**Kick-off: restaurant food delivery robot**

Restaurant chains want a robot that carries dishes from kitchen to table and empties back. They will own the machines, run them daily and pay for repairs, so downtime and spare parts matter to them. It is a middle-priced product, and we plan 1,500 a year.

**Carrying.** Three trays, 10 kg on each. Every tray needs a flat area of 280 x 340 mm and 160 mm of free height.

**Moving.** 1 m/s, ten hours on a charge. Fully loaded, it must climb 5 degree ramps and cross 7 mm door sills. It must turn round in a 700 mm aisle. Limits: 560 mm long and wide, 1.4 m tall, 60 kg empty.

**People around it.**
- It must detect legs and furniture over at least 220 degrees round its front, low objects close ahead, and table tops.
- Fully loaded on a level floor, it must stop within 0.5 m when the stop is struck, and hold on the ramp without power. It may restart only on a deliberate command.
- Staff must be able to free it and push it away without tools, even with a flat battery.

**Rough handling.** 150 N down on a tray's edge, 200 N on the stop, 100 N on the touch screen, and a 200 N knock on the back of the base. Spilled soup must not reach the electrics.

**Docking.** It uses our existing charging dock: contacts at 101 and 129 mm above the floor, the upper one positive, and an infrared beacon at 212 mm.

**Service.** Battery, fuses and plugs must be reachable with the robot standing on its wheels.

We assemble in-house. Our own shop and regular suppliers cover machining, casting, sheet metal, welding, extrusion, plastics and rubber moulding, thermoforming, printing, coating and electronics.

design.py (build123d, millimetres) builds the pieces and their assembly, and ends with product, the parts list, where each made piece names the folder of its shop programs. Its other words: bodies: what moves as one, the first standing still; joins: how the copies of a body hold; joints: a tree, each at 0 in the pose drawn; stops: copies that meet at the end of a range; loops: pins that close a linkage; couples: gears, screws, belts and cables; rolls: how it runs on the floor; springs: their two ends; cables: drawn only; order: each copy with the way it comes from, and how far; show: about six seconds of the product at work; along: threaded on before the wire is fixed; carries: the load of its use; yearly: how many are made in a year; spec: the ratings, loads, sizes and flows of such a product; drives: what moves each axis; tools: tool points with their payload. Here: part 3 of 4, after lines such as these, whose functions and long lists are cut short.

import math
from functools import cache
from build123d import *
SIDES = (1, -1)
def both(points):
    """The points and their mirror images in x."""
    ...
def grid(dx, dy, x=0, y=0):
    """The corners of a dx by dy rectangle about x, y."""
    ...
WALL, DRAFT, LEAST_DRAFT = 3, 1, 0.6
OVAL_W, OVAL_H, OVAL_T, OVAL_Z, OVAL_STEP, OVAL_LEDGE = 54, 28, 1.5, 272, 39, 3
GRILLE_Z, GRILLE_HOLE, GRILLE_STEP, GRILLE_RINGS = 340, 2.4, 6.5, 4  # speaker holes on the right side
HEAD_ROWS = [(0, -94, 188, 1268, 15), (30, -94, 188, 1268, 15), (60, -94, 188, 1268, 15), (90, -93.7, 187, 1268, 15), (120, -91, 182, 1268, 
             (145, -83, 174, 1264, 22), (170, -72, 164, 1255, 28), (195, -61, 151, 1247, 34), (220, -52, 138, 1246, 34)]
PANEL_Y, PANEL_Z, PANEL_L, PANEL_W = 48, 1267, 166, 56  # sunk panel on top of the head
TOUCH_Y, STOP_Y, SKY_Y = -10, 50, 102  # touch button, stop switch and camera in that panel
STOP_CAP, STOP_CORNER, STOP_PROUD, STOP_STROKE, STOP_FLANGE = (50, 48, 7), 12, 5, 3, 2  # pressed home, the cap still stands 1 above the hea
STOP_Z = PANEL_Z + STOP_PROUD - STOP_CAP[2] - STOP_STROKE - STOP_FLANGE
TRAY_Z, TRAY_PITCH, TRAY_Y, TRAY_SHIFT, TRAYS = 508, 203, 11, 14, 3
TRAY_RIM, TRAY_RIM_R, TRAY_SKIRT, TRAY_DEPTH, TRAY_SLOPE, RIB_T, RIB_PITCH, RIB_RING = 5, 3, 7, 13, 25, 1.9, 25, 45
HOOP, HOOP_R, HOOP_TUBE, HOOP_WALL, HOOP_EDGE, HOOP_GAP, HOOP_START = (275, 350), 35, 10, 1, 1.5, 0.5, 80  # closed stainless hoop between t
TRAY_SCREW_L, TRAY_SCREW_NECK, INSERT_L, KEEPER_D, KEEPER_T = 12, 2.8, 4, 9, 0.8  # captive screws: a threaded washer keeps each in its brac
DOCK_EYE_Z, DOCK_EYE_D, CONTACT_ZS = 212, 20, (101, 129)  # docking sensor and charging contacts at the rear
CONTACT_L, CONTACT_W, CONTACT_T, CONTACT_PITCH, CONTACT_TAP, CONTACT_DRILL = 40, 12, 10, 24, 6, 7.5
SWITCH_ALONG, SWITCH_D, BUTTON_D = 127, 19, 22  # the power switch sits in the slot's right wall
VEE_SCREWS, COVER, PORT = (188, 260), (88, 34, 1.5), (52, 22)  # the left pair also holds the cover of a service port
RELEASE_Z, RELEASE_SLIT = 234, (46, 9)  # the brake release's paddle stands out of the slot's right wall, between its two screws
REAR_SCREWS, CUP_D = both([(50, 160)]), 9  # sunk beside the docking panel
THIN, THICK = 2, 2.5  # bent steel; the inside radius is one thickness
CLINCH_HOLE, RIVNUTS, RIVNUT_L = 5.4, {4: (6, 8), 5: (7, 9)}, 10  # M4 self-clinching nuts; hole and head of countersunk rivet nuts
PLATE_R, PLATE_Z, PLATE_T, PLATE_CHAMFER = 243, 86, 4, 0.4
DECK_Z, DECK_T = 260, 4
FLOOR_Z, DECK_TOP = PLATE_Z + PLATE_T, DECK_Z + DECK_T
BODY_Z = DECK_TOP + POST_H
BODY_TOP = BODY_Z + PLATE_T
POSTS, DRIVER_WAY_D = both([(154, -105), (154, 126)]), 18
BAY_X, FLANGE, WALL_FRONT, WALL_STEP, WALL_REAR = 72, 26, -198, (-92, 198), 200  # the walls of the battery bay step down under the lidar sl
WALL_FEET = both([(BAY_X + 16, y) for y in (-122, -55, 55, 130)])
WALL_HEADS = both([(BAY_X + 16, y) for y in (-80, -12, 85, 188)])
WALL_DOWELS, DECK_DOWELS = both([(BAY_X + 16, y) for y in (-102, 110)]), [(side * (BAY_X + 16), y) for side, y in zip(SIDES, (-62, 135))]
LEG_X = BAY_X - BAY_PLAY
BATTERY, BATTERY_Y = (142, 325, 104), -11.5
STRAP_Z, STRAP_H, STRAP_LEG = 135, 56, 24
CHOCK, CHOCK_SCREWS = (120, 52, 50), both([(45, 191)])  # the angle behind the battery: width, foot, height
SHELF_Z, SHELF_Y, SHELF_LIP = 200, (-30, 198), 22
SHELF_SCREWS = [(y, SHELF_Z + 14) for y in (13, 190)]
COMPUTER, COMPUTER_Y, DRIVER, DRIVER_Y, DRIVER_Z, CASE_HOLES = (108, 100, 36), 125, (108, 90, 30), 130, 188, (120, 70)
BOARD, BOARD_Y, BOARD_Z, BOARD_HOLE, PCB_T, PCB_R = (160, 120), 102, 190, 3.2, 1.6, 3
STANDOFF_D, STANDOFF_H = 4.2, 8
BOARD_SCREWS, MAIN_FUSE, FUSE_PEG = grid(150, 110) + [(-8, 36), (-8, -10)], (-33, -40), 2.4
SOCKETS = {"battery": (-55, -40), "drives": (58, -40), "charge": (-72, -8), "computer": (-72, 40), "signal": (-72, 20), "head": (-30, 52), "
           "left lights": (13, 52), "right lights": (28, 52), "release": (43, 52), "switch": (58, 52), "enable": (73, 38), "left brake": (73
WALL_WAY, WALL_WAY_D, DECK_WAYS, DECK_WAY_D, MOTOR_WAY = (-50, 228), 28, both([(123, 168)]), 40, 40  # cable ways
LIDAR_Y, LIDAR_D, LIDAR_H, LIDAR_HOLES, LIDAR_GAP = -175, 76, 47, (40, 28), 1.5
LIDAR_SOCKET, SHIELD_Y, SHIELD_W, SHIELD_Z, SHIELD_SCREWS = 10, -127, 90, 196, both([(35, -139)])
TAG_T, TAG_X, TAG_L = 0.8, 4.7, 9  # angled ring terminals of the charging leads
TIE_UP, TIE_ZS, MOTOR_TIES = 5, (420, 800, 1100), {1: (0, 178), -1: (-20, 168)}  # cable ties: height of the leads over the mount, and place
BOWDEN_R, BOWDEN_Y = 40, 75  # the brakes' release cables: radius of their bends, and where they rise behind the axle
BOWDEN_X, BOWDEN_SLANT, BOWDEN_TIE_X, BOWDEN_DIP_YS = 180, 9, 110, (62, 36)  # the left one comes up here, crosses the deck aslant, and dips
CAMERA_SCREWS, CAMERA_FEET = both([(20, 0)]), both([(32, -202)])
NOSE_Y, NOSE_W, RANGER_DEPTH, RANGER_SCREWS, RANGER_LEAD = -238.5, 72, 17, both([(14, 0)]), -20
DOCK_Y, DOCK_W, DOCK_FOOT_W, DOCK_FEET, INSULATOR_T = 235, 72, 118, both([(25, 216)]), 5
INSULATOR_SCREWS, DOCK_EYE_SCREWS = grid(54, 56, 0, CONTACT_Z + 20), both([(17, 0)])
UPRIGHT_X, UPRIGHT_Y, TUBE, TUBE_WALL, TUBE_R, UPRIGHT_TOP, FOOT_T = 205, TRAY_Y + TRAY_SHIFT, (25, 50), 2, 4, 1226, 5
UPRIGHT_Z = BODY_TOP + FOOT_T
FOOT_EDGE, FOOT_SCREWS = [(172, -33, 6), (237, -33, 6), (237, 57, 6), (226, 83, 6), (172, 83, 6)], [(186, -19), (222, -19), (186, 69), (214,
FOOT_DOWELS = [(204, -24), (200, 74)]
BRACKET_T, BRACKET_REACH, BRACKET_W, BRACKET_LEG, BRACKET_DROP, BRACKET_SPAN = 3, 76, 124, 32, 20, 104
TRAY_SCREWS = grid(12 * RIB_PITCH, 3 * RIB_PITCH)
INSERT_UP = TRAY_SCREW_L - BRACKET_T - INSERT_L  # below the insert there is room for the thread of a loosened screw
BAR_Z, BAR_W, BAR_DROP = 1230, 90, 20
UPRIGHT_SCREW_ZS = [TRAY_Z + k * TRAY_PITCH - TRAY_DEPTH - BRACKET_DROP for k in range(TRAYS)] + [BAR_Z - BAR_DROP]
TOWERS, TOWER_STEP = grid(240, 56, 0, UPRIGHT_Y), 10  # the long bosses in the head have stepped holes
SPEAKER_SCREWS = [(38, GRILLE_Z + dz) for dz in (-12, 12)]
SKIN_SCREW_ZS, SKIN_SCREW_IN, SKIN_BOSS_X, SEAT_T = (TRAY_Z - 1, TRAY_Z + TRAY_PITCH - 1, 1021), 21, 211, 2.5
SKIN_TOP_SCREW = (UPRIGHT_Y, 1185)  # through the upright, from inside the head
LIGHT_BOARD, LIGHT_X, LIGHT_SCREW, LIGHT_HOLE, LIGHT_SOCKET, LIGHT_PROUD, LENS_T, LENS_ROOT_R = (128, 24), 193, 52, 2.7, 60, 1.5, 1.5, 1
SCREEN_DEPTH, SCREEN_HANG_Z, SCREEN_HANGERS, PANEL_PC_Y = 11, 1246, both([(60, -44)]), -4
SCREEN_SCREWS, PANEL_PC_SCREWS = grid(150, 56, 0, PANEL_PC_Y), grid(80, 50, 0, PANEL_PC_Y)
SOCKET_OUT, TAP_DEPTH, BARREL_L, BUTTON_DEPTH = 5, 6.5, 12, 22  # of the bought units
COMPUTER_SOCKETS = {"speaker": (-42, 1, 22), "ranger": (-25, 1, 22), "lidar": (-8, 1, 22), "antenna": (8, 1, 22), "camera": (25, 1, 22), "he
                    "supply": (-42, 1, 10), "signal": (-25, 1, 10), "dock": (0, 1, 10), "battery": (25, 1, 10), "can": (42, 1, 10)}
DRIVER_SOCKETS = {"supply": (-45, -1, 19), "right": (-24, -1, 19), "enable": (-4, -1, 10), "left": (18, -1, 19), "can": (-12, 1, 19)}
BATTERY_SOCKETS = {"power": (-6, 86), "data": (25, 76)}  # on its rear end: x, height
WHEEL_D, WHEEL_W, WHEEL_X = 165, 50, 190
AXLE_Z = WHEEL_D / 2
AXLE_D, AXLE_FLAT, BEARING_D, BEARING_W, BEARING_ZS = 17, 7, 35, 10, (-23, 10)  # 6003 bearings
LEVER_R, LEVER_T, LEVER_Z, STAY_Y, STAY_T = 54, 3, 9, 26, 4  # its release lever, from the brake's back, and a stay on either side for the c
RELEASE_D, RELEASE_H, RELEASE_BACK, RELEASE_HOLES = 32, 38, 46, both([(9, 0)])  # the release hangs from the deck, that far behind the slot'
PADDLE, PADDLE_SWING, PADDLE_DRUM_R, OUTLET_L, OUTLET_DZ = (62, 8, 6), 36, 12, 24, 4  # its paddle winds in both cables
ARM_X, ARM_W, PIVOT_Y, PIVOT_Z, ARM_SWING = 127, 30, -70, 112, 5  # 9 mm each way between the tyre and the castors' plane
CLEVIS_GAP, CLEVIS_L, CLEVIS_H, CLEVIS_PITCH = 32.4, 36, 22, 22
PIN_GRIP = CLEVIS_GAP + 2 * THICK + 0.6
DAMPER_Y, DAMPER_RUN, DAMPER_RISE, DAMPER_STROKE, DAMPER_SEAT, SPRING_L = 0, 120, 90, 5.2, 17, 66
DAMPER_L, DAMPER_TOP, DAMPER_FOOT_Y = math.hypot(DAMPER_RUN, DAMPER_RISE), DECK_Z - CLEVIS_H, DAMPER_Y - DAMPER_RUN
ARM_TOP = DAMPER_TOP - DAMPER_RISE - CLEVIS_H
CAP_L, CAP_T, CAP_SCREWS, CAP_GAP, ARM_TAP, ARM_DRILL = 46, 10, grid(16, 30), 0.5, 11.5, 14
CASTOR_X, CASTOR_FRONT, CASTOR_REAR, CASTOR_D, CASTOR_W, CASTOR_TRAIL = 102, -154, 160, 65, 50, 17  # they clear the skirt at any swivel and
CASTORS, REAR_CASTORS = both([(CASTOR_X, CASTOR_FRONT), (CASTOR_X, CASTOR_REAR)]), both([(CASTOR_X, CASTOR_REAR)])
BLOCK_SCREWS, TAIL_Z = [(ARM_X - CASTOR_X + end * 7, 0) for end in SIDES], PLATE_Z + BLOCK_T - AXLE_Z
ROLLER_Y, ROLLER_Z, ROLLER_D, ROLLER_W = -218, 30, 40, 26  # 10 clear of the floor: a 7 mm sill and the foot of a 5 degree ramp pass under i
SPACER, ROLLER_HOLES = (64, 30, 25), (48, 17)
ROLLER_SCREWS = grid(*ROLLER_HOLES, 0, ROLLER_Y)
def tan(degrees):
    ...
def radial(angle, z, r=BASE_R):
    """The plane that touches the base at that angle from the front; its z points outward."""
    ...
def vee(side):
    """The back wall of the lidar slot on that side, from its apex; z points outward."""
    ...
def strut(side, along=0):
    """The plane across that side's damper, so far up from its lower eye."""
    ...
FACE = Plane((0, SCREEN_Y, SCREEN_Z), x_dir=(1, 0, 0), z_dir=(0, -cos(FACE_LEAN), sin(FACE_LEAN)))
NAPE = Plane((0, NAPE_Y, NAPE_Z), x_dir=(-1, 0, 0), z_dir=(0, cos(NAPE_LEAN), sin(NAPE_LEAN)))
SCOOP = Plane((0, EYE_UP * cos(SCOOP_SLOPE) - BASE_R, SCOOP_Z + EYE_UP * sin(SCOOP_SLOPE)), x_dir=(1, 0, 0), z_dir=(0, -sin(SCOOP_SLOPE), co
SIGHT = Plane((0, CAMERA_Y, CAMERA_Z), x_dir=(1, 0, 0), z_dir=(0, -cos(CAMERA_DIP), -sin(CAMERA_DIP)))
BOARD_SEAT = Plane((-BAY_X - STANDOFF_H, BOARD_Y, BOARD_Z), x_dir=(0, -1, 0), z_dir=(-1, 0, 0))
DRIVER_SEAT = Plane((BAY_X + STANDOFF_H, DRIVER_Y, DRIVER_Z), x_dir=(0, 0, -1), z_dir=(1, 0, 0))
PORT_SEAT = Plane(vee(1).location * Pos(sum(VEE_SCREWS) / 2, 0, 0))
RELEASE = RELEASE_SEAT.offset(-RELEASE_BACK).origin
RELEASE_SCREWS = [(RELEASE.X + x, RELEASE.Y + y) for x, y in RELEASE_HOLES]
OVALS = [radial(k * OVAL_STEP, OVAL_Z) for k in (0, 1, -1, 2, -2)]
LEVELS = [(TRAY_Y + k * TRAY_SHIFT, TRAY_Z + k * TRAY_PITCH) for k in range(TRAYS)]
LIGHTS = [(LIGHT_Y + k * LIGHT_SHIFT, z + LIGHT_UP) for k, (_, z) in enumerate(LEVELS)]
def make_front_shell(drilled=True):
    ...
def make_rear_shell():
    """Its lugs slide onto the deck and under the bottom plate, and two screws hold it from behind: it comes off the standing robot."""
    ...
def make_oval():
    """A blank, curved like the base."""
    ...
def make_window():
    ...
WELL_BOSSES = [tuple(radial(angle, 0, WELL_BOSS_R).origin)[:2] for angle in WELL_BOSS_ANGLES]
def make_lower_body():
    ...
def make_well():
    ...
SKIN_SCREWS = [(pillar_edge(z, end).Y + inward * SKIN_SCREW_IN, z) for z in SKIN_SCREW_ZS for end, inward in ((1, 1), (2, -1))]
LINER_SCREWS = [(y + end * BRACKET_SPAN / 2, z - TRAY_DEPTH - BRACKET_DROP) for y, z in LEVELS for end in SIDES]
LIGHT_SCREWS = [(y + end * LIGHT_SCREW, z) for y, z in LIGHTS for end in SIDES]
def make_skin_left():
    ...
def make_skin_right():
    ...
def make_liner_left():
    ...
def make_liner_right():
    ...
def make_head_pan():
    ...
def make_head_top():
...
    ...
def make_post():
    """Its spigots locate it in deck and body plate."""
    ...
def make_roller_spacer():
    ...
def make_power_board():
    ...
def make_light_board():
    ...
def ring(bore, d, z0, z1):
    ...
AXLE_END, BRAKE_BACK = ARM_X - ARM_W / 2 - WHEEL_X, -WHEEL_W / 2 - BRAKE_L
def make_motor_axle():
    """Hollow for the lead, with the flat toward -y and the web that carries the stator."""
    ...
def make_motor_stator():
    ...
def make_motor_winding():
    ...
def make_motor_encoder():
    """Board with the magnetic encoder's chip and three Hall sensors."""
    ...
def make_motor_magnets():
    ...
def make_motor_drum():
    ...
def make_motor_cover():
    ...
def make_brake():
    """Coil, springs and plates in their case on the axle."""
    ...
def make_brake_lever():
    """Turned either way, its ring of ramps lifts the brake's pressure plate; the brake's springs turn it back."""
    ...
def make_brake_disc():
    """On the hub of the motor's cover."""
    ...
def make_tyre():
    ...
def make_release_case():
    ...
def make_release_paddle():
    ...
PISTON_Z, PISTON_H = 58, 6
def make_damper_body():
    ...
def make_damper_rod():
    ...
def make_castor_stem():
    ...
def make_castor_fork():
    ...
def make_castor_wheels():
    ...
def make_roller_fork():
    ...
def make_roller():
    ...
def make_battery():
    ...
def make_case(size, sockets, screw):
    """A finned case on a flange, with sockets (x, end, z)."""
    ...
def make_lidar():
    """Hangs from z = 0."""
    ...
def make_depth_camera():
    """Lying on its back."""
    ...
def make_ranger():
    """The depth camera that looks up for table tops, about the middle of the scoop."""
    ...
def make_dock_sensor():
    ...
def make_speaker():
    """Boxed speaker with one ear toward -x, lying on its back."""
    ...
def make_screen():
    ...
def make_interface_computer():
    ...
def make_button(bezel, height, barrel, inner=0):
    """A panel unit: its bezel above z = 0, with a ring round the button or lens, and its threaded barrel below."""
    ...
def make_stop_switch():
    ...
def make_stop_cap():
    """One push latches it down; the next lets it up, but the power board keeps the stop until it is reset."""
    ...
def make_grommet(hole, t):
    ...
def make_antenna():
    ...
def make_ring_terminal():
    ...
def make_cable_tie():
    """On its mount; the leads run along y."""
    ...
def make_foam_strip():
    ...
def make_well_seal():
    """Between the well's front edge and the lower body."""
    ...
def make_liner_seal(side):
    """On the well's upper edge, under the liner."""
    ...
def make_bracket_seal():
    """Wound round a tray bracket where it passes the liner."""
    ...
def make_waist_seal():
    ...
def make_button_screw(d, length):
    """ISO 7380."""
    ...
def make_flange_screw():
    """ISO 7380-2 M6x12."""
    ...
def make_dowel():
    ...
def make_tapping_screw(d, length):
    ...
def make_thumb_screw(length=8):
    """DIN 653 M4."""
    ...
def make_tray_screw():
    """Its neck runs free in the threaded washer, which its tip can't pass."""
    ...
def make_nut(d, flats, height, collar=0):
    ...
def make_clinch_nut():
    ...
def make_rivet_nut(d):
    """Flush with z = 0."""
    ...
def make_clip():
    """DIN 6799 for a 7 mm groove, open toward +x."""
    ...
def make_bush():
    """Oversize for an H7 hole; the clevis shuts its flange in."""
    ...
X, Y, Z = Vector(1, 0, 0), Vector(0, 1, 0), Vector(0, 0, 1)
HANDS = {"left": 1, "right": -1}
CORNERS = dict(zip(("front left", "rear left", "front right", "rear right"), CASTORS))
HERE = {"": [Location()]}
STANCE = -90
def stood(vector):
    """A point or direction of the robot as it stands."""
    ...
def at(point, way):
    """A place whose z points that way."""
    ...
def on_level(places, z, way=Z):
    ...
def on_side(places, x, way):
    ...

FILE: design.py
def on_plane(plane, places, depth):
    """Places behind the plane, facing inward."""
    return [at(plane.from_local_coords((u, v, -depth)), -plane.z_dir) for u, v in places]


def on_seat(plane, places, height):
    """Places at that height over the plane, facing outward."""
    return [plane.location * Pos(u, v, height) for u, v in places]


def handed(places, tag=""):
    return {f"{hand} {tag}".strip(): places(side) for hand, side in HANDS.items()}


def inside_bay(places):
    return [place for side in SIDES for place in on_side(places, side * (LEG_X - THIN), X * -side)]


def hub(side):
    return Plane((side * WHEEL_X, 0, AXLE_Z), x_dir=Y * side, z_dir=X * side).location


def pin_places(along):
    """The three pins of each side, that far along from under their heads."""
    eyes = {"pivot": (PIVOT_Y, PIVOT_Z, 1), "upper": (DAMPER_Y, DAMPER_TOP, 1), "lower": (DAMPER_FOOT_Y, DAMPER_TOP - DAMPER_RISE, -1)}
    return {f"{hand} {tag}": [Plane((side * (ARM_X + head * (CLEVIS_GAP / 2 + THICK - along)), y, z), x_dir=Z if tag == "upper" else -Z, z_dir=X * -side * head).location]
            for tag, (y, z, head) in eyes.items() for hand, side in HANDS.items()}


def upright_places(x, zs):
    return [at((side * x, UPRIGHT_Y + end * TRAY_SHIFT, z), X * -side) for side in SIDES for z in zs for end in SIDES]

def tray_places(up, way):
    """At each tray's four screws, so far above its brackets."""
    return {f"tray {k}": on_level([(u, v + y) for u, v in TRAY_SCREWS], z - TRAY_DEPTH + up, way) for k, (y, z) in enumerate(LEVELS, 1)}


def over_deck(x):
    """The point at x where the left brake's release cable crosses the deck."""
    return Vector(x, BOWDEN_Y + (BOWDEN_X - x) * tan(BOWDEN_SLANT), DECK_TOP + TIE_UP)


def light_places(x):
    return handed(lambda side: [Plane((side * x, y, z), x_dir=Y * (-1) ** k, z_dir=X * -side).location for k, (y, z) in enumerate(LIGHTS)])


LEVER_X = WHEEL_X + BRAKE_BACK + LEVER_Z
HUBS = handed(lambda side: [hub(side)])
BEARINGS = handed(lambda side: [hub(side) * Pos(0, 0, z) for z in BEARING_ZS])
SWIVELS = {tag: [Pos(x, y, 0)] for tag, (x, y) in CORNERS.items()}
BRACKETS = handed(lambda side: [Pos(side * UPRIGHT_X, y, z - TRAY_DEPTH) * Rot(0, 0, 90 - 90 * side) for y, z in LEVELS])
SWITCH = Plane(vee(-1).location * Pos(-SWITCH_ALONG, 0, 0))
PANEL_PC = Plane(FACE.from_local_coords((0, PANEL_PC_Y, -SCREEN_DEPTH - STANDOFF_H)), x_dir=-X, z_dir=-FACE.z_dir)
DOCK = radial(180, 0, DOCK_Y)
CASE_Z = SHELF_Z + THIN
COMPUTER_SEAT = Plane.XY.offset(CASE_Z).shift_origin((0, COMPUTER_Y, CASE_Z))
TERMINALS = [Plane((0, DOCK_Y + INSULATOR_T, z), x_dir=X, z_dir=-Y).location for z in CONTACT_ZS]
RISER_X, RISER_Y = UPRIGHT_X + TUBE[0] / 2, UPRIGHT_Y - TUBE[1] / 2 - TIE_UP
ANTENNAS = {"base": Plane(vee(1).location * Pos(SWITCH_ALONG, 0, -WALL) * Rot(180, 0, 0)), "head": Plane(NAPE.location * Pos(0, 20, -WALL) * Rot(0, 180, 0))}

PLACES = {
    "Oval blank": {"": [Rot(0, 0, k * OVAL_STEP) for k in (1, -1, 2, -2)]},
    "Tray": {"": [Pos(0, y, z) for y, z in LEVELS]},
    "Tray hoop": {f"tray {k}": [Pos(0, y, z - WALL - HOOP_TUBE / 2) * Rot(0, 0, angle) for angle in (0, 180)] for k, (y, z) in enumerate(LEVELS, 1)},
    "Port cover": {"": [PORT_SEAT.location]},
    "Well seal": {"": [Rot(0, 0, angle) for angle in (0, 180)]},
    "Diffuser": light_places(LIGHT_X),
    "Light board": light_places(LIGHT_X + PCB_T),
    "Power board": {"": [BOARD_SEAT.location]},
    "Battery strap": {"": [Pos(0, BATTERY_FRONT, STRAP_Z) * Rot(0, 0, 180)]},
    "Slot bracket": {"": [vee(side).location * Pos(side * sum(VEE_SCREWS) / 2, 0, 0) for side in SIDES]},
    "Pivot clevis": handed(lambda side: [Pos(side * ARM_X, PIVOT_Y, FLOOR_Z)]),
    "Clevis": {"upper": [Pos(x, DAMPER_Y, DECK_Z) * Rot(180, 0, 0) for x in (ARM_X, -ARM_X)], **handed(lambda side: [Pos(side * ARM_X, DAMPER_FOOT_Y, ARM_TOP)])},
    "Castor block": handed(lambda side: [Pos(side * CASTOR_X, CASTOR_FRONT, PLATE_Z) * Rot(0, 0, 90 - 90 * side)]),
    "Axle cap": handed(lambda side: [Pos(side * ARM_X, 0, AXLE_Z - AXLE_FLAT)]),
    "Foot": handed(lambda side: [Pos(0, 0, BODY_TOP + FOOT_T / 2) * Rot(0, 90 - 90 * side, 0)]),
    "Upright": handed(lambda side: [Pos(side * (UPRIGHT_X + TUBE[0] / 2), UPRIGHT_Y, UPRIGHT_Z) * Rot(0, 0, 90 - 90 * side)]),
    "Tray bracket": BRACKETS,
    "Bracket seal": BRACKETS,
    "Arm": handed(lambda side: [Pos(side * ARM_X, 0, AXLE_Z)]),
    "Charge contact": {"": [DOCK.location * Pos(0, z, INSULATOR_T) for z in CONTACT_ZS]},
    "Pin": pin_places(0),
    "E-clip": pin_places(PIN_GRIP + 0.025),
    "Post": {"": on_level(POSTS, DECK_TOP)},
    "Roller spacer": {"": [Pos(0, ROLLER_Y, PLATE_Z - SPACER[2])]},
    **dict.fromkeys(("Motor axle", "Motor stator", "Motor winding", "Motor encoder", "Motor magnets", "Motor drum", "Motor cover", "Brake", "Brake lever", "Brake disc", "Tyre"), HUBS),
    **dict.fromkeys(("Release case", "Release paddle"), {"": [Pos(RELEASE)]}),
    "Bearing inner ring": BEARINGS,
    "Bearing outer ring": BEARINGS,
    "Damper body": handed(lambda side: [strut(side, DAMPER_L).location]),
    "Damper rod": handed(lambda side: [strut(side).location]),
    "Damper spring": handed(lambda side: [strut(side, DAMPER_SEAT).location]),
    "Bush": handed(lambda side: [at((side * ARM_X + end * ARM_W / 2, PIVOT_Y, PIVOT_Z), X * end) for end in SIDES]),
    "Castor stem": SWIVELS,
    "Castor fork": SWIVELS,
    "Castor wheels": {tag: [at((x, y + CASTOR_TRAIL, CASTOR_D / 2), X)] for tag, (x, y) in CORNERS.items()},
    "Roller fork": {"": [Pos(0, ROLLER_Y, ROLLER_Z)]},
    "Roller": {"": [at((0, ROLLER_Y, ROLLER_Z), X)]},
    "Battery": {"": [Pos(0, BATTERY_Y, FLOOR_Z)]},
    "Foam strip": {"": [Pos(x, y, SHELF_Z) for x, y in both([(35, 40)])]},
    "Navigation computer": {"": [COMPUTER_SEAT.location]},
    "Servo driver": {"": [DRIVER_SEAT.location]},
    "Lidar": {"": [Pos(0, LIDAR_Y, DECK_Z)]},
    "Depth camera": {"": [SIGHT.location]},
    "Ranging bar": {"": [SCOOP.location]},
    "Dock sensor": {"": [DOCK.location * Pos(0, DOCK_EYE_Z, 0)]},
    "Speaker": {"": [radial(-90, GRILLE_Z, UPRIGHT_X + TUBE[0]).location]},
    "Screen": {"": [FACE.location]},
    "Interface computer": {"": [PANEL_PC.location]},
    **dict.fromkeys(("Stop switch", "Stop cap"), {"": [Pos(0, STOP_Y, STOP_Z)]}),
    "Touch button": {"": [Pos(0, TOUCH_Y, PANEL_Z)]},
    "Head camera": {"": [Pos(0, SKY_Y, PANEL_Z)]},
    "Power switch": {"": [SWITCH.location]},
    "Wall grommet": handed(lambda side: on_side([WALL_WAY], side * BAY_X, X * side)),
    "Deck grommet": {"deck": on_level(DECK_WAYS, DECK_Z), "body": on_level(DECK_WAYS, BODY_Z)},
    "Dowel": {"Bottom plate-1": on_level(PIVOT_DOWELS + WALL_DOWELS, PLATE_Z), "Deck-1": on_level(DECK_DOWELS, DECK_TOP, -Z), "Body plate-1": on_level(both(FOOT_DOWELS), BODY_Z)},
    "Ring terminal": {"": TERMINALS},
    "Cable tie": {**handed(lambda side: [Plane.XZ.shift_origin((side * RISER_X, UPRIGHT_Y - TUBE[1] / 2, z)).location for z in TIE_ZS]),
                  "motors": [Plane((side * (BAY_X + THIN), *MOTOR_TIES[side]), x_dir=Z, z_dir=X * side).location for side in SIDES],
                  "deck": [Pos(over_deck(side * BOWDEN_TIE_X) - Z * TIE_UP) * Rot(0, 0, 90 - BOWDEN_SLANT) for side in SIDES]},
    "Antenna": {tag: [plane.location] for tag, plane in ANTENNAS.items()},
    "Rivet nut M4": {"": on_side(SPEAKER_SCREWS, -UPRIGHT_X - TUBE[0], -X)},
    "Rivet nut M5": handed(lambda side: [place for place in upright_places(UPRIGHT_X, UPRIGHT_SCREW_ZS) if place.position.X * side > 0]),
    "Clinch nut": {  # by the copy that they are pressed into
        **{f"Wall {hand}-1": on_level(sided(WALL_HEADS, side), DECK_Z - THIN, -Z) for hand, side in HANDS.items()},
        "Battery strap-1": inside_bay(STRAP_HOLES),
        **{f"Slot bracket-{k}": on_level(sided(VEE_HANGERS, side), DECK_Z - THIN, -Z) + on_plane(vee(side), [(side * s, 0) for s in VEE_SCREWS], WALL + THIN)
           for k, side in enumerate(SIDES, 1)},
        "Shelf-1": inside_bay(SHELF_SCREWS) + on_level(CASE_SCREWS, SHELF_Z, -Z), "Lidar shield-1": on_level(SHIELD_SCREWS, DECK_Z - THIN, -Z),
        "Dock bracket-1": on_plane(DOCK, INSULATOR_SCREWS + REAR_SCREWS, THICK)},
    "Standoff": {"Wall left-1": on_seat(DRIVER_SEAT, grid(*CASE_HOLES), -STANDOFF_H), "Wall right-1": on_seat(BOARD_SEAT, BOARD_SCREWS, -STANDOFF_H),
                 "Screen bracket-1": on_plane(FACE, PANEL_PC_SCREWS, SCREEN_DEPTH)},
    "Insert": tray_places(INSERT_UP, -Z),
    "Tray screw": tray_places(-BRACKET_T, -Z),
    "Captive washer": tray_places(0, Z),
    "Thumb screw": {"chock": on_level(CHOCK_SCREWS, FLOOR_Z + THIN), "dock": on_level(DOCK_FEET, FLOOR_Z + THICK)},
    "Nut M5": {"roller": on_level(ROLLER_SCREWS, FLOOR_Z + THIN), "walls": on_level(WALL_FEET, FLOOR_Z + THIN), "pivot": on_level(clevis_screws(PIVOT_Y), PLATE_Z, -Z),
               "upper": on_level(clevis_screws(DAMPER_Y), DECK_TOP)},
    "Nut M6": {"": on_level(both(FOOT_SCREWS), BODY_Z, -Z)},
    "Nut M10": {"": on_level(REAR_CASTORS, FLOOR_Z)},
    "Nut M19": {"": on_plane(SWITCH, [(0, 0)], WALL)},
    "Nut M22": {"": on_level([(0, TOUCH_Y), (0, SKY_Y)], HEAD_ROWS[0][3] - WALL, -Z) + on_level([(0, STOP_Y)], STOP_Z - SEAT_T, -Z)},
    "Screw M3x5": {"": [place * Pos(0, 0, TAG_T) for place in TERMINALS]},
    "Screw M3x6": {"board": on_seat(BOARD_SEAT, BOARD_SCREWS, PCB_T), "driver": on_seat(DRIVER_SEAT, grid(*CASE_HOLES), THIN),
                   "computer": on_plane(FACE, PANEL_PC_SCREWS, SCREEN_DEPTH + STANDOFF_H + PCB_T),
                   "screen": on_plane(FACE, SCREEN_SCREWS, SCREEN_DEPTH + THIN),
                   "ranger": on_plane(SCOOP, RANGER_SCREWS, RANGER_DEPTH + THIN),
                   "camera": on_plane(SIGHT, CAMERA_SCREWS, THIN)},
    "Screw M3x8": {"lidar": on_level(grid(*LIDAR_HOLES, 0, LIDAR_Y), DECK_TOP), "dock": on_plane(DOCK, [(x, DOCK_EYE_Z) for x, _ in DOCK_EYE_SCREWS], THICK)},
    "Screw M3x10": {"": on_plane(DOCK, both([(CONTACT_PITCH / 2, z) for z in CONTACT_ZS]), 0)},
    "Screw M4x6": {"cases": on_level(CASE_SCREWS, CASE_Z + THIN), "camera": on_level(CAMERA_FEET, DECK_TOP + THIN)},
    "Screw M4x8": {**{tag: [place for side in SIDES for place in on_side(places, side * (BAY_X + THIN), X * side)] for tag, places in (("strap", STRAP_HOLES), ("shelf", SHELF_SCREWS))},
                   "deck": on_level(WALL_HEADS, DECK_TOP), "hangers": on_level(VEE_HANGERS + SHIELD_SCREWS, DECK_TOP), "slot": on_seat(vee(-1), [(-s, 0) for s in VEE_SCREWS], 0),
                   "rear": on_seat(DOCK, REAR_SCREWS, SEAT_T)},
    "Screw M4x10": {"speaker": on_side(SPEAKER_SCREWS, -UPRIGHT_X - TUBE[0] - THIN, -X), "insulator": on_seat(DOCK, INSULATOR_SCREWS, INSULATOR_T),
                    "port": on_seat(vee(1), [(s, 0) for s in VEE_SCREWS], COVER[2]), "release": on_level(RELEASE_SCREWS, DECK_TOP)},
    "Screw M5x10": handed(lambda side: on_level(sided(clevis_screws(DAMPER_FOOT_Y), side), ARM_TOP + THICK)),
    "Screw M5x12": {"brackets": upright_places(UPRIGHT_X - BRACKET_T, UPRIGHT_SCREW_ZS[:-1]), "crossbar": upright_places(UPRIGHT_X - THICK, UPRIGHT_SCREW_ZS[-1:])},
    "Screw M5x16": {"walls": on_level(WALL_FEET, PLATE_Z, -Z), "pivot": on_level(clevis_screws(PIVOT_Y), FLOOR_Z + THICK),
                    "upper": on_level(clevis_screws(DAMPER_Y), DECK_Z - THICK, -Z)},
    "Screw M5x20": handed(lambda side: on_level([(x + side * ARM_X, y) for x, y in CAP_SCREWS], AXLE_Z - AXLE_FLAT - CAP_T, -Z)),
    "Screw M5x25": handed(lambda side: on_level([(side * (CASTOR_X + x), CASTOR_FRONT + y) for x, y in BLOCK_SCREWS], PLATE_Z, -Z)),
    "Screw M5x45": {"": on_level(ROLLER_SCREWS, PLATE_Z - SPACER[2] - THICK, -Z)},
    "Flange screw": {"posts": on_level(POSTS, BODY_TOP), "body": on_level(POSTS, DECK_Z, -Z)},
    "Screw M6x20": {"": on_level(both(FOOT_SCREWS), UPRIGHT_Z)},
    "Tapping screw 2.2x6.5": handed(lambda side: on_side(LIGHT_SCREWS, side * (LIGHT_X + PCB_T), X * side)),
    "Tapping screw 2.9x9.5": handed(lambda side: on_side(SKIN_SCREWS, side * (SKIN_BOSS_X - SEAT_T), X * -side)),
    "Tapping screw 2.9x32": handed(lambda side: on_side([SKIN_TOP_SCREW], side * UPRIGHT_X, X * -side)),
    "Tapping screw 3.9x13": {**handed(lambda side: on_side(LINER_SCREWS, side * UPRIGHT_X, X * side)), "screen": on_level(SCREEN_HANGERS, SCREEN_HANG_Z - THIN, -Z)},
    "Tapping screw 3.9x25": {"": on_level(TOWERS, BAR_Z - THICK - SEAT_T, -Z)},
    "Tapping screw 3.9x38": {"": on_level(WELL_BOSSES, BODY_Z, -Z)},
}


def copies(piece, shape):
    return [Rot(0, 0, STANCE) * place * shape for places in PLACES.get(piece, HERE).values() for place in places]


def tagged(piece, tag=None):
    """Name and place of the piece's copies that have this tag."""
    every = [(own, place) for own, places in PLACES.get(piece, HERE).items() for place in places]
    return {f"{piece}-{k + 1}": place for k, (own, place) in enumerate(every) if tag in (None, own)}


def names(pieces, tag=None):
    return [name for piece in pieces.split(", ") for name in tagged(piece, tag)]


def put(pieces, way=Z, travel=60, tag=None):
    return {"put": [pieces] if pieces.startswith("@") else names(pieces, tag), "from": stood(way), "travel": travel}


def drive(piece, tag=None, travel=16, sense=1):
    """Steps that bring copies in along their own axes."""
    ways = {}
    for name, place in tagged(piece, tag).items():
        ways.setdefault(tuple(stood(Plane(place).z_dir * sense)), []).append(name)
    return [{"put": some, "from": list(way), "travel": travel} for way, some in ways.items()]


def group(name, steps, way, travel):
    return [{"group": name, "steps": steps}, put("@" + name, way, travel)]


if __name__ == "__main__":
    assembly = Compound(children=[
        *copies("Bottom plate", make_bottom_plate()),  # Bottom plate
        *copies("Front shell", make_front_shell()),  # Front shell
        *copies("Rear shell", make_rear_shell()),  # Rear shell
        *copies("Window", make_window()),  # Window
        *copies("Oval blank", make_oval()),  # Oval blank
        *copies("Lower body", make_lower_body()),  # Lower body
        *copies("Well", make_well()),  # Well
        *copies("Skin left", make_skin_left()),  # Skin left
        *copies("Skin right", make_skin_right()),  # Skin right
        *copies("Liner left", make_liner_left()),  # Liner left
        *copies("Liner right", make_liner_right()),  # Liner right
        *copies("Head pan", make_head_pan()),  # Head pan
        *copies("Head top", make_head_top()),  # Head top
        *copies("Tray", make_tray()),  # Tray
        *copies("Tray hoop", make_tray_hoop()),  # Tray hoop
        *copies("Port cover", make_port_cover()),  # Port cover
        *copies("Diffuser", make_diffuser()),  # Diffuser
        *copies("Deck", make_deck()),  # Deck
        *copies("Body plate", make_body_plate()),  # Body plate
        *copies("Wall left", make_wall_left()),  # Wall left
        *copies("Wall right", make_wall_right()),  # Wall right
        *copies("Battery strap", make_battery_strap()),  # Battery strap
        *copies("Shelf", make_shelf()),  # Shelf
        *copies("Battery chock", make_battery_chock()),  # Battery chock
        *copies("Nose bracket", make_nose_bracket()),  # Nose bracket
        *copies("Dock bracket", make_dock_bracket()),  # Dock bracket
        *copies("Insulator", make_insulator()),  # Insulator
        *copies("Camera bracket", make_camera_bracket()),  # Camera bracket
        *copies("Slot bracket", make_slot_bracket()),  # Slot bracket
        *copies("Lidar shield", make_lidar_shield()),  # Lidar shield
        *copies("Clevis", make_clevis()),  # Clevis
        *copies("Pivot clevis", make_pivot_clevis()),  # Pivot clevis
        *copies("Axle cap", make_axle_cap()),  # Axle cap
        *copies("Foot", make_foot()),  # Foot
        *copies("Upright", make_upright()),  # Upright
        *copies("Tray bracket", make_tray_bracket()),  # Tray bracket
        *copies("Crossbar", make_crossbar()),  # Crossbar
        *copies("Screen bracket", make_screen_bracket()),  # Screen bracket
        *copies("Arm", make_arm()),  # Arm
        *copies("Castor block", make_castor_block()),  # Castor block
        *copies("Charge contact", make_charge_contact()),  # Charge contact
        *copies("Pin", make_pin()),  # Pin
        *copies("Post", make_post()),  # Post
        *copies("Roller spacer", make_roller_spacer()),  # Roller spacer
        *copies("Power board", make_power_board()),  # Power board
        *copies("Light board", make_light_board()),  # Light board
        *copies("Motor axle", make_motor_axle()),  # Motor axle
        *copies("Motor stator", make_motor_stator()),  # Motor stator
        *copies("Motor winding", make_motor_winding()),  # Motor winding
        *copies("Motor encoder", make_motor_encoder()),  # Motor encoder
        *copies("Motor magnets", make_motor_magnets()),  # Motor magnets
        *copies("Motor drum", make_motor_drum()),  # Motor drum
        *copies("Motor cover", make_motor_cover()),  # Motor cover
        *copies("Brake", make_brake()),  # Brake
        *copies("Brake lever", make_brake_lever()),  # Brake lever
        *copies("Brake disc", make_brake_disc()),  # Brake disc
        *copies("Tyre", make_tyre()),  # Tyre
        *copies("Bearing inner ring", ring(AXLE_D, 22.8, 0, BEARING_W)),  # Bearing inner ring
        *copies("Bearing outer ring", ring(22.9, BEARING_D, 0, BEARING_W)),  # Bearing outer ring
        *copies("Release case", make_release_case()),  # Release case
        *copies("Release paddle", make_release_paddle()),  # Release paddle
        *copies("Damper body", make_damper_body()),  # Damper body
        *copies("Damper rod", make_damper_rod()),  # Damper rod
        *copies("Damper spring", ring(20, 24, 0, SPRING_L)),  # Damper spring
        *copies("Bush", make_bush()),  # Bush
        *copies("Castor stem", make_castor_stem()),  # Castor stem
        *copies("Castor fork", make_castor_fork()),  # Castor fork
        *copies("Castor wheels", make_castor_wheels()),  # Castor wheels
        *copies("Roller fork", make_roller_fork()),  # Roller fork
        *copies("Roller", make_roller()),  # Roller
        *copies("Battery", make_battery()),  # Battery
        *copies("Foam strip", make_foam_strip()),  # Foam strip
        *copies("Well seal", make_well_seal()),  # Well seal
        *copies("Liner seal left", make_liner_seal(1)),  # Liner seal left
        *copies("Liner seal right", make_liner_seal(-1)),  # Liner seal right
        *copies("Bracket seal", make_bracket_seal()),  # Bracket seal
        *copies("Waist seal", make_waist_seal()),  # Waist seal
        *copies("Navigation computer", make_case(COMPUTER, COMPUTER_SOCKETS, 4)),  # Navigation computer
        *copies("Servo driver", make_case(DRIVER, DRIVER_SOCKETS, 3)),  # Servo driver
        *copies("Lidar", make_lidar()),  # Lidar
        *copies("Depth camera", make_depth_camera()),  # Depth camera
        *copies("Ranging bar", make_ranger()),  # Ranging bar
        *copies("Dock sensor", make_dock_sensor()),  # Dock sensor
        *copies("Speaker", make_speaker()),  # Speaker
        *copies("Screen", make_screen()),  # Screen
        *copies("Interface computer", make_interface_computer()),  # Interface computer
        *copies("Stop switch", make_stop_switch()),  # Stop switch
        *copies("Stop cap", make_stop_cap()),  # Stop cap
        *copies("Touch button", make_button(32, 1.5, BUTTON_D, 24)),  # Touch button
        *copies("Head camera", make_button(38, 1, BUTTON_D, 12)),  # Head camera
        *copies("Power switch", make_button(22, 2, SWITCH_D, 14)),  # Power switch
        *copies("Antenna", make_antenna()),  # Antenna
        *copies("Ring terminal", make_ring_terminal()),  # Ring terminal
        *copies("Cable tie", make_cable_tie()),  # Cable tie
        *copies("Wall grommet", make_grommet(WALL_WAY_D, THIN)),  # Wall grommet
        *copies("Deck grommet", make_grommet(DECK_WAY_D, DECK_T)),  # Deck grommet
        *copies("E-clip", make_clip()),  # E-clip
        *copies("Dowel", make_dowel()),  # Dowel
        *copies("Standoff", ring(3, STANDOFF_D, 0, STANDOFF_H)),  # Standoff
        *copies("Clinch nut", make_clinch_nut()),  # Clinch nut
        *copies("Rivet nut M4", make_rivet_nut(4)),  # Rivet nut M4
        *copies("Rivet nut M5", make_rivet_nut(5)),  # Rivet nut M5
        *copies("Insert", ring(4, 5, -INSERT_L, 0)),  # Insert
        *copies("Tray screw", make_tray_screw()),  # Tray screw
        *copies("Captive washer", ring(4, KEEPER_D, 0, KEEPER_T)),  # Captive washer
        *copies("Thumb screw", make_thumb_screw()),  # Thumb screw
        *copies("Nut M5", make_nut(5, 8, 4.7, 1.5)),  # Nut M5
        *copies("Nut M6", make_nut(6, 10, 5.2, 1.8)),  # Nut M6
        *copies("Nut M10", make_nut(10, 16, 8.4, 3)),  # Nut M10
        *copies("Nut M19", make_nut(SWITCH_D, 22, 3)),  # Nut M19
        *copies("Nut M22", make_nut(BUTTON_D, 26, 4)),  # Nut M22
        *copies("Screw M3x5", make_button_screw(3, 5)),  # Screw M3x5
        *copies("Screw M3x6", make_button_screw(3, 6)),  # Screw M3x6
        *copies("Screw M3x8", make_button_screw(3, 8)),  # Screw M3x8
        *copies("Screw M3x10", make_button_screw(3, 10)),  # Screw M3x10
        *copies("Screw M4x6", make_button_screw(4, 6)),  # Screw M4x6
        *copies("Screw M4x8", make_button_screw(4, 8)),  # Screw M4x8
        *copies("Screw M4x10", make_button_screw(4, 10)),  # Screw M4x10
        *copies("Screw M5x10", make_button_screw(5, 10)),  # Screw M5x10
        *copies("Screw M5x12", make_button_screw(5, 12)),  # Screw M5x12
        *copies("Screw M5x16", make_button_screw(5, 16)),  # Screw M5x16
        *copies("Screw M5x20", make_button_screw(5, 20)),  # Screw M5x20
        *copies("Screw M5x25", make_button_screw(5, 25)),  # Screw M5x25
        *copies("Screw M5x45", make_button_screw(5, 45)),  # Screw M5x45
        *copies("Flange screw", make_flange_screw()),  # Flange screw
        *copies("Screw M6x20", make_button_screw(6, 20)),  # Screw M6x20
        *copies("Tapping screw 2.2x6.5", make_tapping_screw(2.2, 6.5)),  # Tapping screw 2.2x6.5
        *copies("Tapping screw 2.9x9.5", make_tapping_screw(2.9, 9.5)),  # Tapping screw 2.9x9.5
        *copies("Tapping screw 2.9x32", make_tapping_screw(2.9, 32)),  # Tapping screw 2.9x32
        *copies("Tapping screw 3.9x13", make_tapping_screw(3.9, 13)),  # Tapping screw 3.9x13
        *copies("Tapping screw 3.9x25", make_tapping_screw(3.9, 25)),  # Tapping screw 3.9x25
        *copies("Tapping screw 3.9x38", make_tapping_screw(3.9, 38)),  # Tapping screw 3.9x38
    ])


# ---------------------------------------------------------------- pieces
def made(pieces, material, finish):
    return {piece: {"folder": piece.lower().replace(" ", "_"), "material": material, "finish": finish} for piece in pieces.split(", ")}


def bought(name, finish, grams, **more):
    return {"bought": name, "finish": finish, "grams": grams, **more}


def thread(male, d, pitch, start, way, length):
    return {"male": male, "d": d, "pitch": pitch, "from": list(Vector(start)), "to": list(Vector(start) + way * length)}


def m3_holes(starts, way):
    return [thread(False, 3, 0.5, start, way, TAP_DEPTH) for start in starts]


def barrel(d):
    return [thread(True, d, 1, (0, 0, 0), -Z, BARREL_L)]

MOTOR = "hub servo motor 6.5 inch, 24 V 200 W, 5 N m at 8.3 A, 15 N m at 25 A peak, with Hall sensors, 1024-line encoder and spring-applied brake 4 N m with release lever"
DAMPER = "coil-over damper 150 mm, stroke 10, rubber end stops, spring wire 2, 8 coils, free length 79, 1.9 N/mm"
CONTROL = "lever control for two Bowden cables, pull 7.5, with a detent at each end and a positive-opening contact 30 V 3 A"
CASTOR = "twin-wheel swivel castor 65 mm, M10 stem, 40 kg"
ROLLER = "rigid castor 40 mm, 30 kg"
STOP = "low stop switch 22 mm, push to latch and push to release, stroke 3, positive-opening contact, 30 V 3 A"
TAPE = "self-adhesive closed-cell EPDM foam tape"
STEEL, ALLOY = "mild steel S235", "aluminium 6061-T6"
PIECES = {
    **made("Front shell, Rear shell, Lower body, Skin left, Skin right, Port cover", "ABS", "white plastic"),
    **made("Well, Liner left, Liner right, Head pan, Head top", "ABS", "black plastic"),
    **made("Tray", "PC-ABS", "black plastic"),
    **made("Diffuser", "PC", "white plastic"),  # opal
    **made("Window", "PC", "black plastic"),  # clear to infrared
    "Oval blank": {"folder": "oval", "material": "PC", "finish": "white plastic"},
    **made("Bottom plate, Deck, Body plate, Wall left, Wall right, Battery strap, Shelf, Nose bracket, Dock bracket, Camera bracket, Slot bracket, Foot, Upright, "
           "Battery chock, Lidar shield, Tray bracket, Crossbar, Screen bracket", STEEL, "dark grey paint"),
    **made("Tray hoop", "stainless steel 304", "black paint"),
    **made("Clevis, Pivot clevis, Axle cap, Castor block", STEEL, "zinc steel"),
    **made("Arm, Post, Roller spacer", ALLOY, "aluminium"),
    **made("Charge contact", "brass C360", "nickel"),
    **made("Insulator", "acetal (POM)", "black plastic"),
    **made("Pin", "stainless steel 303", "stainless steel"),
    **made("Power board", "FR4", "green plastic"),
    **made("Light board", "FR4", "white plastic"),
    "Motor axle": bought(MOTOR, "steel", 230),
    "Motor stator": bought(MOTOR, "steel", 720),
    "Motor winding": bought(MOTOR, "copper", 380),
    "Motor encoder": bought(MOTOR, "green plastic", 10),
    "Motor magnets": bought(MOTOR, "nickel", 180),
    "Motor drum": bought(MOTOR, "blackened steel", 720),
    "Motor cover": bought(MOTOR, "aluminium", 150),
    "Brake": bought(MOTOR, "zinc steel", 420),
    "Brake lever": bought(MOTOR, "zinc steel", 20),
    "Brake disc": bought(MOTOR, "steel", 60),
    "Tyre": bought(MOTOR, "black rubber", 490),
    "Bearing inner ring": bought(MOTOR, "steel", 14),
    "Bearing outer ring": bought(MOTOR, "steel", 25),
    "Release case": bought(CONTROL, "black plastic", 60, threads=[thread(False, 4, 0.7, (x, y, DECK_Z - RELEASE_Z), -Z, TAP_DEPTH) for x, y in RELEASE_HOLES]),
    "Release paddle": bought(CONTROL, "white plastic", 10),
    "Damper body": bought(DAMPER, "aluminium", 75),
    "Damper rod": bought(DAMPER, "steel", 45),
    "Damper spring": bought(DAMPER, "blackened steel", 17, material="spring steel"),
    "Bush": bought("flanged plain bush 8 x 10 x 10", "dark grey plastic", 1, material="acetal (POM)"),
    "Castor stem": bought(CASTOR, "zinc steel", 47, threads=[thread(True, 10, 1.5, (0, 0, PLATE_Z), Z, 18)]),
    "Castor fork": bought(CASTOR, "black plastic", 70),
    "Castor wheels": bought(CASTOR, "black plastic", 120),
    "Roller fork": bought(ROLLER, "blackened steel", 60),
    "Roller": bought(ROLLER, "black plastic", 40),
    "Battery": bought("LiFePO4 battery pack 25.6 V 31.25 Ah with protection board (BMS), thermistor and RS485 fuel gauge", "#2aa7d8 plastic", 7500),
    "Foam strip": bought("self-adhesive foam strip 20 x 130 x 9", "black rubber", 2, material="foam"),
    "Well seal": bought(f"{TAPE} 3 x 0.9, cut to the well", "black rubber", 0.3, material="foam"),
    **{f"Liner seal {hand}": bought(f"{TAPE} 3 x 0.9, cut to the {hand} liner", "black rubber", 0.1, material="foam") for hand in HANDS},
    "Bracket seal": bought(f"{TAPE} 10 x 1.5", "black rubber", 0.6, material="foam"),
    "Waist seal": bought(f"{TAPE} 2.5 x 1.7", "grey rubber", 1, material="foam"),
    "Navigation computer": bought("fanless navigation computer with gyro, CAN, two RS485 ports and WLAN, 12 V 15 W", "blackened steel", 550),
    "Servo driver": bought("two-channel servo driver 24 V, 2 x 15 A rated, 2 x 30 A peak, CAN, enable input", "aluminium", 380),
    "Lidar": bought("2D lidar 905 nm, 25 m, USB 5 V 2.5 W", "black plastic", 190, threads=m3_holes(grid(*LIDAR_HOLES), -Z)),
    "Depth camera": bought("infrared depth camera 58 x 45 degrees, USB 5 V 2 W", "black plastic", 25, threads=m3_holes(CAMERA_SCREWS, Z)),
    "Ranging bar": bought("three-eyed depth camera module 58 x 45 degrees, USB 5 V 2 W", "black plastic", 20, threads=m3_holes([(x, y, -RANGER_DEPTH) for x, y in RANGER_SCREWS], Z)),
    "Dock sensor": bought("infrared docking receiver 5 V 0.1 W", "black plastic", 15, threads=m3_holes(DOCK_EYE_SCREWS, Z)),
    "Speaker": bought("boxed speaker 4 ohm 3 W", "black plastic", 45),
    "Screen": bought("touch screen 7 inch 1024 x 600 with cover glass, 5 V 2.5 W", "#1c4f8a plastic", 240, threads=m3_holes([(x, y, -SCREEN_DEPTH) for x, y in SCREEN_SCREWS], Z)),
    "Interface computer": bought("quad-core interface computer with WLAN, 12 V 5 W", "green plastic", 70),
    "Stop switch": bought(STOP, "black plastic", 25, threads=barrel(BUTTON_D)),
    "Stop cap": bought(STOP, "#f2ea6a plastic", 10),
    "Touch button": bought("capacitive touch button 22 mm, 5 V, logic output", "dark grey plastic", 20, threads=barrel(BUTTON_D)),
    "Head camera": bought("panel camera 22 mm, USB 5 V 1 W", "black plastic", 25, threads=barrel(BUTTON_D)),
    "Power switch": bought("latching push switch 19 mm, 30 V 3 A", "black plastic", 18, threads=barrel(SWITCH_D)),
    "Antenna": bought("self-adhesive WLAN antenna 40 x 12 with coaxial lead", "black plastic", 2),
    "Ring terminal": bought("angled ring terminal M3 for 1.5 mm2", "nickel", 0.7, material="copper"),
    "Cable tie": bought("cable tie 3.6 on a self-adhesive mount 16 x 16", "black plastic", 0.8, material="PA6"),
    "Wall grommet": bought("grommet for a 28 mm hole", "black rubber", 3, material="rubber"),
    "Deck grommet": bought("grommet for a 40 mm hole", "black rubber", 4, material="rubber"),
    "E-clip": {"bought": "DIN6799 7"},
    "Dowel": {"bought": "ISO2338 4x8"},
    "Flange screw": bought("flanged button head socket screw ISO 7380-2 M6x12", "blackened steel", 4.5, threads=[thread(True, 6, 1, (0, 0, 0), -Z, 12)]),
    "Standoff": {"bought": "STANDOFF M3x8"},
    "Clinch nut": {"bought": "CLINCH M4"},
    **{f"Rivet nut M{d}": bought(f"countersunk blind rivet nut M{d}, knurled", "zinc steel", 1.5, threads=[thread(False, d, pitch, (0, 0, -4), -Z, RIVNUT_L - 4)])
       for d, pitch in ((4, 0.7), (5, 0.8))},
    "Insert": {"bought": "INSERT M4x4"},
    "Tray screw": bought("captive knurled thumb screw M4x12, stainless A2", "stainless steel", 6, material="stainless steel 304",
                         threads=[thread(True, 4, 0.7, (0, 0, INSERT_L - TRAY_SCREW_L), -Z, INSERT_L)]),
    "Captive washer": bought("threaded captive washer M4, 9 x 0.8, stainless A2", "stainless steel", 0.3, material="stainless steel 304",
                             threads=[thread(False, 4, 0.7, (0, 0, 0), Z, KEEPER_T)]),
    "Thumb screw": bought("knurled thumb screw DIN 653 M4x8", "blackened steel", 6, threads=[thread(True, 4, 0.7, (0, 0, 0), -Z, 8)]),
    **{f"Nut M{d}": {"bought": f"ISO7040 M{d}"} for d in (5, 6, 10)},
    "Nut M19": bought("panel nut M19x1", "nickel", 3, threads=[thread(False, SWITCH_D, 1, (0, 0, 0), Z, 3)]),
    "Nut M22": bought("panel nut M22x1", "nickel", 6, threads=[thread(False, BUTTON_D, 1, (0, 0, 0), Z, 4)]),
    # Machine screws without a lock nut carry a locking patch
    **{piece: {"bought": piece.replace("Screw", "ISO7380"), "finish": "blackened steel"} for piece in PLACES if piece.startswith("Screw")},
    **{piece: {"bought": piece.replace("Tapping screw", "TAPPING"), "finish": "blackened steel"} for piece in PLACES if piece.startswith("Tapping")},
}

# ---------------------------------------------------------------- motion
STATOR_SIDE = "Motor axle, Motor stator, Motor winding, Motor encoder, Brake, Bearing inner ring"
ROTOR_SIDE = "Motor drum, Motor magnets, Motor cover, Brake disc, Tyre, Bearing outer ring"
BODIES, JOINTS = {"frame": ["Bottom plate-1"], "nose roller": ["Roller-1"], "stop cap": ["Stop cap-1"], "paddle": ["Release paddle-1"]}, []


def joint(name, on, moves, point, axis=X, kind="hinge", **more):
    JOINTS.append({"name": name, "type": kind, "on": on, "moves": moves, "at": stood(point), "axis": stood(axis), **more})


for hand, side in HANDS.items():
    BODIES[f"{hand} arm"] = (names(f"Arm, Bush, Clevis, Axle cap, Castor block, Screw M5x10, Screw M5x20, Screw M5x25, {STATOR_SIDE}", hand)
                             + names("Pin, E-clip", f"{hand} lower") + names("Castor stem", f"front {hand}"))
    BODIES[f"{hand} wheel"] = names(ROTOR_SIDE, hand)
    BODIES[f"{hand} brake lever"] = names("Brake lever", hand)
    BODIES[f"{hand} damper"] = names("Damper body", hand)
    BODIES[f"{hand} damper rod"] = names("Damper rod", hand)
    joint(f"{hand} suspension", "frame", f"{hand} arm", (side * ARM_X, PIVOT_Y, PIVOT_Z), range=[-ARM_SWING, ARM_SWING])
    joint(f"{hand} wheel", f"{hand} arm", f"{hand} wheel", (side * WHEEL_X, 0, AXLE_Z))
    joint(f"{hand} brake lever", f"{hand} arm", f"{hand} brake lever", (side * LEVER_X, 0, AXLE_Z), -X, range=[0, PADDLE_SWING * PADDLE_DRUM_R / LEVER_R])
    joint(f"{hand} damper eye", "frame", f"{hand} damper", strut(side, DAMPER_L).origin, range=[-3, 3])  # all that the pinned damper needs
    joint(f"{hand} damper stroke", f"{hand} damper", f"{hand} damper rod", strut(side, PISTON_Z).origin, strut(side).z_dir, "slide", range=[-DAMPER_STROKE, DAMPER_STROKE])
for tag, (x, y) in CORNERS.items():
    BODIES[f"{tag} fork"], BODIES[f"{tag} castor"] = names("Castor fork", tag), names("Castor wheels", tag)
    end, hand = tag.split()
    joint(f"{tag} swivel", "frame" if end == "rear" else f"{hand} arm", f"{tag} fork", (x, y, CASTOR_D), Z)
    joint(f"{tag} castor", f"{tag} fork", f"{tag} castor", (x, y + CASTOR_TRAIL, CASTOR_D / 2))
joint("nose roller", "frame", "nose roller", (0, ROLLER_Y, ROLLER_Z))
joint("stop button", "frame", "stop cap", (0, STOP_Y, STOP_Z), -Z, "slide", range=[0, STOP_STROKE], holds_by=names("Stop cap, Stop switch"))
joint("brake release", "frame", "paddle", RELEASE, -Z, range=[0, PADDLE_SWING], holds_by=names("Release paddle, Release case"))


# ---------------------------------------------------------------- order of assembly
def pinned(tag):
    return [*drive("Pin", tag, 45, -1), put("E-clip", -Z if "upper" in tag else Z, 16, tag)]


def clinched(pieces, way, travel):
    """Each copy takes its self-clinching nuts aside, and then goes in."""
    return [step for name in names(pieces) for step in group(f"{name} with nuts", [{"put": [name]}, *drive("Clinch nut", name, 8)], way, travel)]


def bolted(tag):
    return [*drive("Screw M5x16", tag, 50), *drive("Nut M5", tag)]


def walled(hand, side, unit, tag):
    name = f"Wall {hand}-1"
    return group(f"{hand} wall", [{"put": [name]}, *drive("Clinch nut", name, 8), *drive("Standoff", name, sense=-1), put(unit, X * side), *drive("Screw M3x6", tag, 40)], Z, 200)


def drive_unit(hand, side):
    return [*group(f"{hand} drive", [
        put("Arm", tag=hand), *drive("Bush", hand), put("Clevis", tag=hand), *drive("Screw M5x10", hand, 45), put("Castor block", -Z, tag=hand), *drive("Screw M5x25", hand, 45),
        put("Damper body, Damper rod, Damper spring", tag=hand), *pinned(f"{hand} lower")], Z, 200), *pinned(f"{hand} pivot"),
        put(f"{STATOR_SIDE}, Brake lever, {ROTOR_SIDE}", X * side, 140, hand), put("Axle cap", -Z, 90, hand), *drive("Screw M5x20", hand, 25)]


def castors(end):
    return [put("Castor stem, Castor fork, Castor wheels", -Z, 110, f"{end} {hand}") for hand in HANDS]


def lined(hand, side):
    steps = [put(f"Liner {hand}"), put("Diffuser", X * side, 40, hand), put("Light board", X * side, 40, hand), *drive("Tapping screw 2.2x6.5", hand, 40)]
    return [*group(f"{hand} liner", steps, X * -side, 110), *drive("Tapping screw 3.9x13", hand, 50)]


def tray_unit(k):
    """The tray goes in over the tips of its screws, and is set down on them."""
    tag = f"tray {k}"
    first, second = names("Tray hoop", tag)
    hoop = group(f"hoop {k}", [{"put": [first]}, {"put": [second], "from": stood(X), "travel": 200}], -Z, 60)
    return [{"group": tag, "steps": [{"put": [f"Tray-{k}"]}, *drive("Insert", tag), *hoop]}, {"put": ["@" + tag], "path": [stood(Z * (TRAY_SCREW_L - 1)), stood(Y * -450)]}]


ORDER = [
    put("Bottom plate"), *drive("Dowel", "Bottom plate-1"),
    *group("nose", [put("Nose bracket"), put("Ranging bar", SCOOP.z_dir), *drive("Screw M3x6", "ranger")], Z, 40),
    put("Roller spacer", -Z, 90), put("Roller fork, Roller", -Z), *drive("Screw M5x45", travel=105), *drive("Nut M5", "roller"),
    put("Pivot clevis"), *bolted("pivot"),
    *(step for hand, side in HANDS.items() for step in drive_unit(hand, side)),
    *castors("rear"), *drive("Nut M10", travel=25),
    *walled("left", 1, "Servo driver", "driver"), *walled("right", -1, "Power board", "board"),
    *drive("Screw M5x16", "walls", 105), *drive("Nut M5", "walls", 12), *drive("Wall grommet"), *drive("Cable tie", "motors"), *castors("front"),
    *clinched("Battery strap", Z, 160), *drive("Screw M4x8", "strap"),
    put("Battery", Y, 420), put("Battery chock", Y, 140), *drive("Thumb screw", "chock"),
    *group("shelf", [put("Shelf"), *drive("Clinch nut", "Shelf-1"), put("Navigation computer"), *drive("Screw M4x6", "cases", 50), put("Foam strip", -Z)], Y, 350),
    *drive("Screw M4x8", "shelf"),
    *group("dock", [put("Insulator"), put("Charge contact", Y), *drive("Screw M3x10"), *drive("Ring terminal"), *drive("Screw M3x5"), *clinched("Dock bracket", -Y, 60),
                    *drive("Screw M4x10", "insulator", 25), put("Dock sensor", Y), *drive("Screw M3x8", "dock")], Y, 80), *drive("Thumb screw", "dock"),
    *group("deck", [put("Deck"), *drive("Dowel", "Deck-1"), *drive("Deck grommet", "deck"), put("Clevis", -Z, tag="upper"), *bolted("upper"),
                    *clinched("Slot bracket, Lidar shield", -Z, 60), *drive("Screw M4x8", "hangers"), put("Lidar", -Z), *drive("Screw M3x8", "lidar"),
                    *group("camera", [put("Camera bracket"), put("Depth camera", SIGHT.z_dir), *drive("Screw M3x6", "camera", 35)], Z, 40), *drive("Screw M4x6", "camera", 35)], Z, 90),
    *drive("Screw M4x8", "deck", 40), *pinned("left upper"), *pinned("right upper"),
    put("Release case, Release paddle", Y, 260), *drive("Screw M4x10", "release"), *drive("Cable tie", "deck"),
    *group("body", [put("Body plate"), *drive("Dowel", "Body plate-1"), *drive("Deck grommet", "body"), put("Post", -Z), *drive("Flange screw", "posts"),
                    *(step for hand in HANDS for step in group(f"{hand} upright", [
                        put("Foot", tag=hand), put("Upright", tag=hand), *drive("Rivet nut M5", hand), *drive("Cable tie", hand)], Z, 40)),
                    *drive("Screw M6x20", travel=25), *drive("Nut M6"), *drive("Rivet nut M4"), put("Speaker", -X), *drive("Screw M4x10", "speaker", 25),
                    put("Lower body", Z, 950), put("Waist seal", -Z), put("Well seal", Z, 950), put("Well", Z, 950), *drive("Tapping screw 3.9x38", travel=70),
                    put("Liner seal left, Liner seal right", Z, 800)], Z, 80), *drive("Flange screw", "body", 270),
    *(put(piece, X * -side, 80, hand) for piece in ("Tray bracket", "Bracket seal") for hand, side in HANDS.items()), *drive("Screw M5x12", "brackets"),
    *(step for hand, side in HANDS.items() for step in lined(hand, side)),
    put("Head pan", Z, 150), put("Crossbar"), *drive("Screw M5x12", "crossbar"),
    *(step for hand, side in HANDS.items() for step in (put(f"Skin {hand}", X * side), *drive("Tapping screw 2.9x9.5", hand, 40), *drive("Tapping screw 2.9x32", hand, 40))),
    *group("head", [put("Head top"), put("Stop switch, Stop cap"), put("Touch button, Head camera"), *drive("Nut M22", travel=140),
                    {"put": names("Antenna", "head"), "path": [stood(NAPE.z_dir * -20), stood(Z * -60)]},
                    {"group": "display", "steps": [put("Screen bracket"), *drive("Standoff", "Screen bracket-1", sense=-1), put("Screen", FACE.z_dir), *drive("Screw M3x6", "screen", 40),
                                                   put("Interface computer", -FACE.z_dir), *drive("Screw M3x6", "computer", 40)]},
                    {"put": ["@display"], "path": [stood(FACE.z_dir * -10), stood(Z * -130)]}, *drive("Tapping screw 3.9x13", "screen", 30)], Z, 150),
    *drive("Tapping screw 3.9x25", travel=140),
    *group("front", [put("Front shell"), *({"put": [name], "from": stood(plane.z_dir), "travel": 20} for name, plane in zip(names("Window, Oval blank"), OVALS)),
                     *drive("Power switch", travel=140), *drive("Nut M19", travel=40), *drive("Antenna", "base", 120)], -Y, 280),
    *drive("Screw M4x8", "slot"), *drive("Port cover", travel=120), *drive("Screw M4x10", "port"),
    put("Rear shell", Y, 280), *drive("Screw M4x8", "rear", 25),
    *drive("Tray screw"), *drive("Captive washer"), *(step for k in range(1, TRAYS + 1) for step in tray_unit(k)),
]


# ---------------------------------------------------------------- cables
def lead(d, *corners, first="frame", carried=3, radius=None, finish="black rubber"):
    """A cable along the corners, bent round each at the radius, or else at a little over three diameters; the first body carries so many of its points."""
    points = [Vector(c) for c in corners]
    ways = [(b - a).normalized() for a, b in zip(points, points[1:])]
    through = [(points[0], ways[0])]
    for point, before, after in zip(points[1:], ways, ways[1:]):
        cut = (radius or 3.3 * d) * tan(before.get_angle(after) / 2)
        through += [(point - before * cut, before), (point + after * cut, after)]
    through.append((points[-1], ways[-1]))
    return {"d": d, "finish": finish, "through": [[first if k < carried else "frame", stood(point), stood(way)] for k, (point, way) in enumerate(through)]}


def from_board(socket, x):
    """Out from a socket of the power board as far as x."""
    start = BOARD_SEAT.from_local_coords((*SOCKETS[socket], PCB_T))
    return start, Vector(x, start.Y, start.Z)


def port(seat, size, socket):
    x, end, z = socket
    return seat.from_local_coords((x, end * (size[1] / 2 + SOCKET_OUT), z))


def to_computer(socket, y):
    """From y behind the computer into its socket."""
    end = port(COMPUTER_SEAT, COMPUTER, COMPUTER_SOCKETS[socket])
    return Vector(end.X, y, end.Z), end


def to_driver(socket, y):
    end = port(DRIVER_SEAT, DRIVER, DRIVER_SOCKETS[socket])
    return Vector(end.X, y, end.Z), end


def to_battery(socket, y):
    x, z = BATTERY_SOCKETS[socket]
    return (x, y, FLOOR_Z + z), (x, BATTERY_REAR + 8, FLOOR_Z + z)


def round_wall(socket, x, y):
    """From the power board rearward to y behind the right wall."""
    start, out = from_board(socket, x)
    return start, out, (x, y, out.Z)


def over_computer(socket):
    """Rearward under the deck, and down round into the socket."""
    turn, end = to_computer(socket, WALL_REAR)
    return (end.X, -66, BAY_LEADS_Z), (end.X, turn.Y, BAY_LEADS_Z), turn, end


def across(x0, x1, dy, dz):
    """Through both walls' grommets, that far off their middle."""
    return [(x, WALL_WAY[0] + dy, WALL_WAY[1] + dz) for x in (x0, x1)]


def upward(side, dx, dy, z0, z1):
    """Through the grommets of deck and body plate on that side, that far off their middle."""
    x, y = DECK_WAYS[0]
    return [(side * (x + dx), y + dy, z) for z in (z0, z1)]


def up_from_board(socket, dx, dy, z):
    """From the power board to height z under the well."""
    start, out = from_board(socket, -DECK_WAYS[0][0] - dx)
    return start, out, *upward(-1, dx, dy, out.Z, z)


def up_to_head(x, y, z, row):
    """From height z under the well, up the left pillar at x, y, to a side socket of the interface computer."""
    end = PANEL_PC.from_local_coords((-45, row, 4))
    return (150, y, z), (x, y, z), (x, y, end.Z), (150, end.Y, end.Z), end
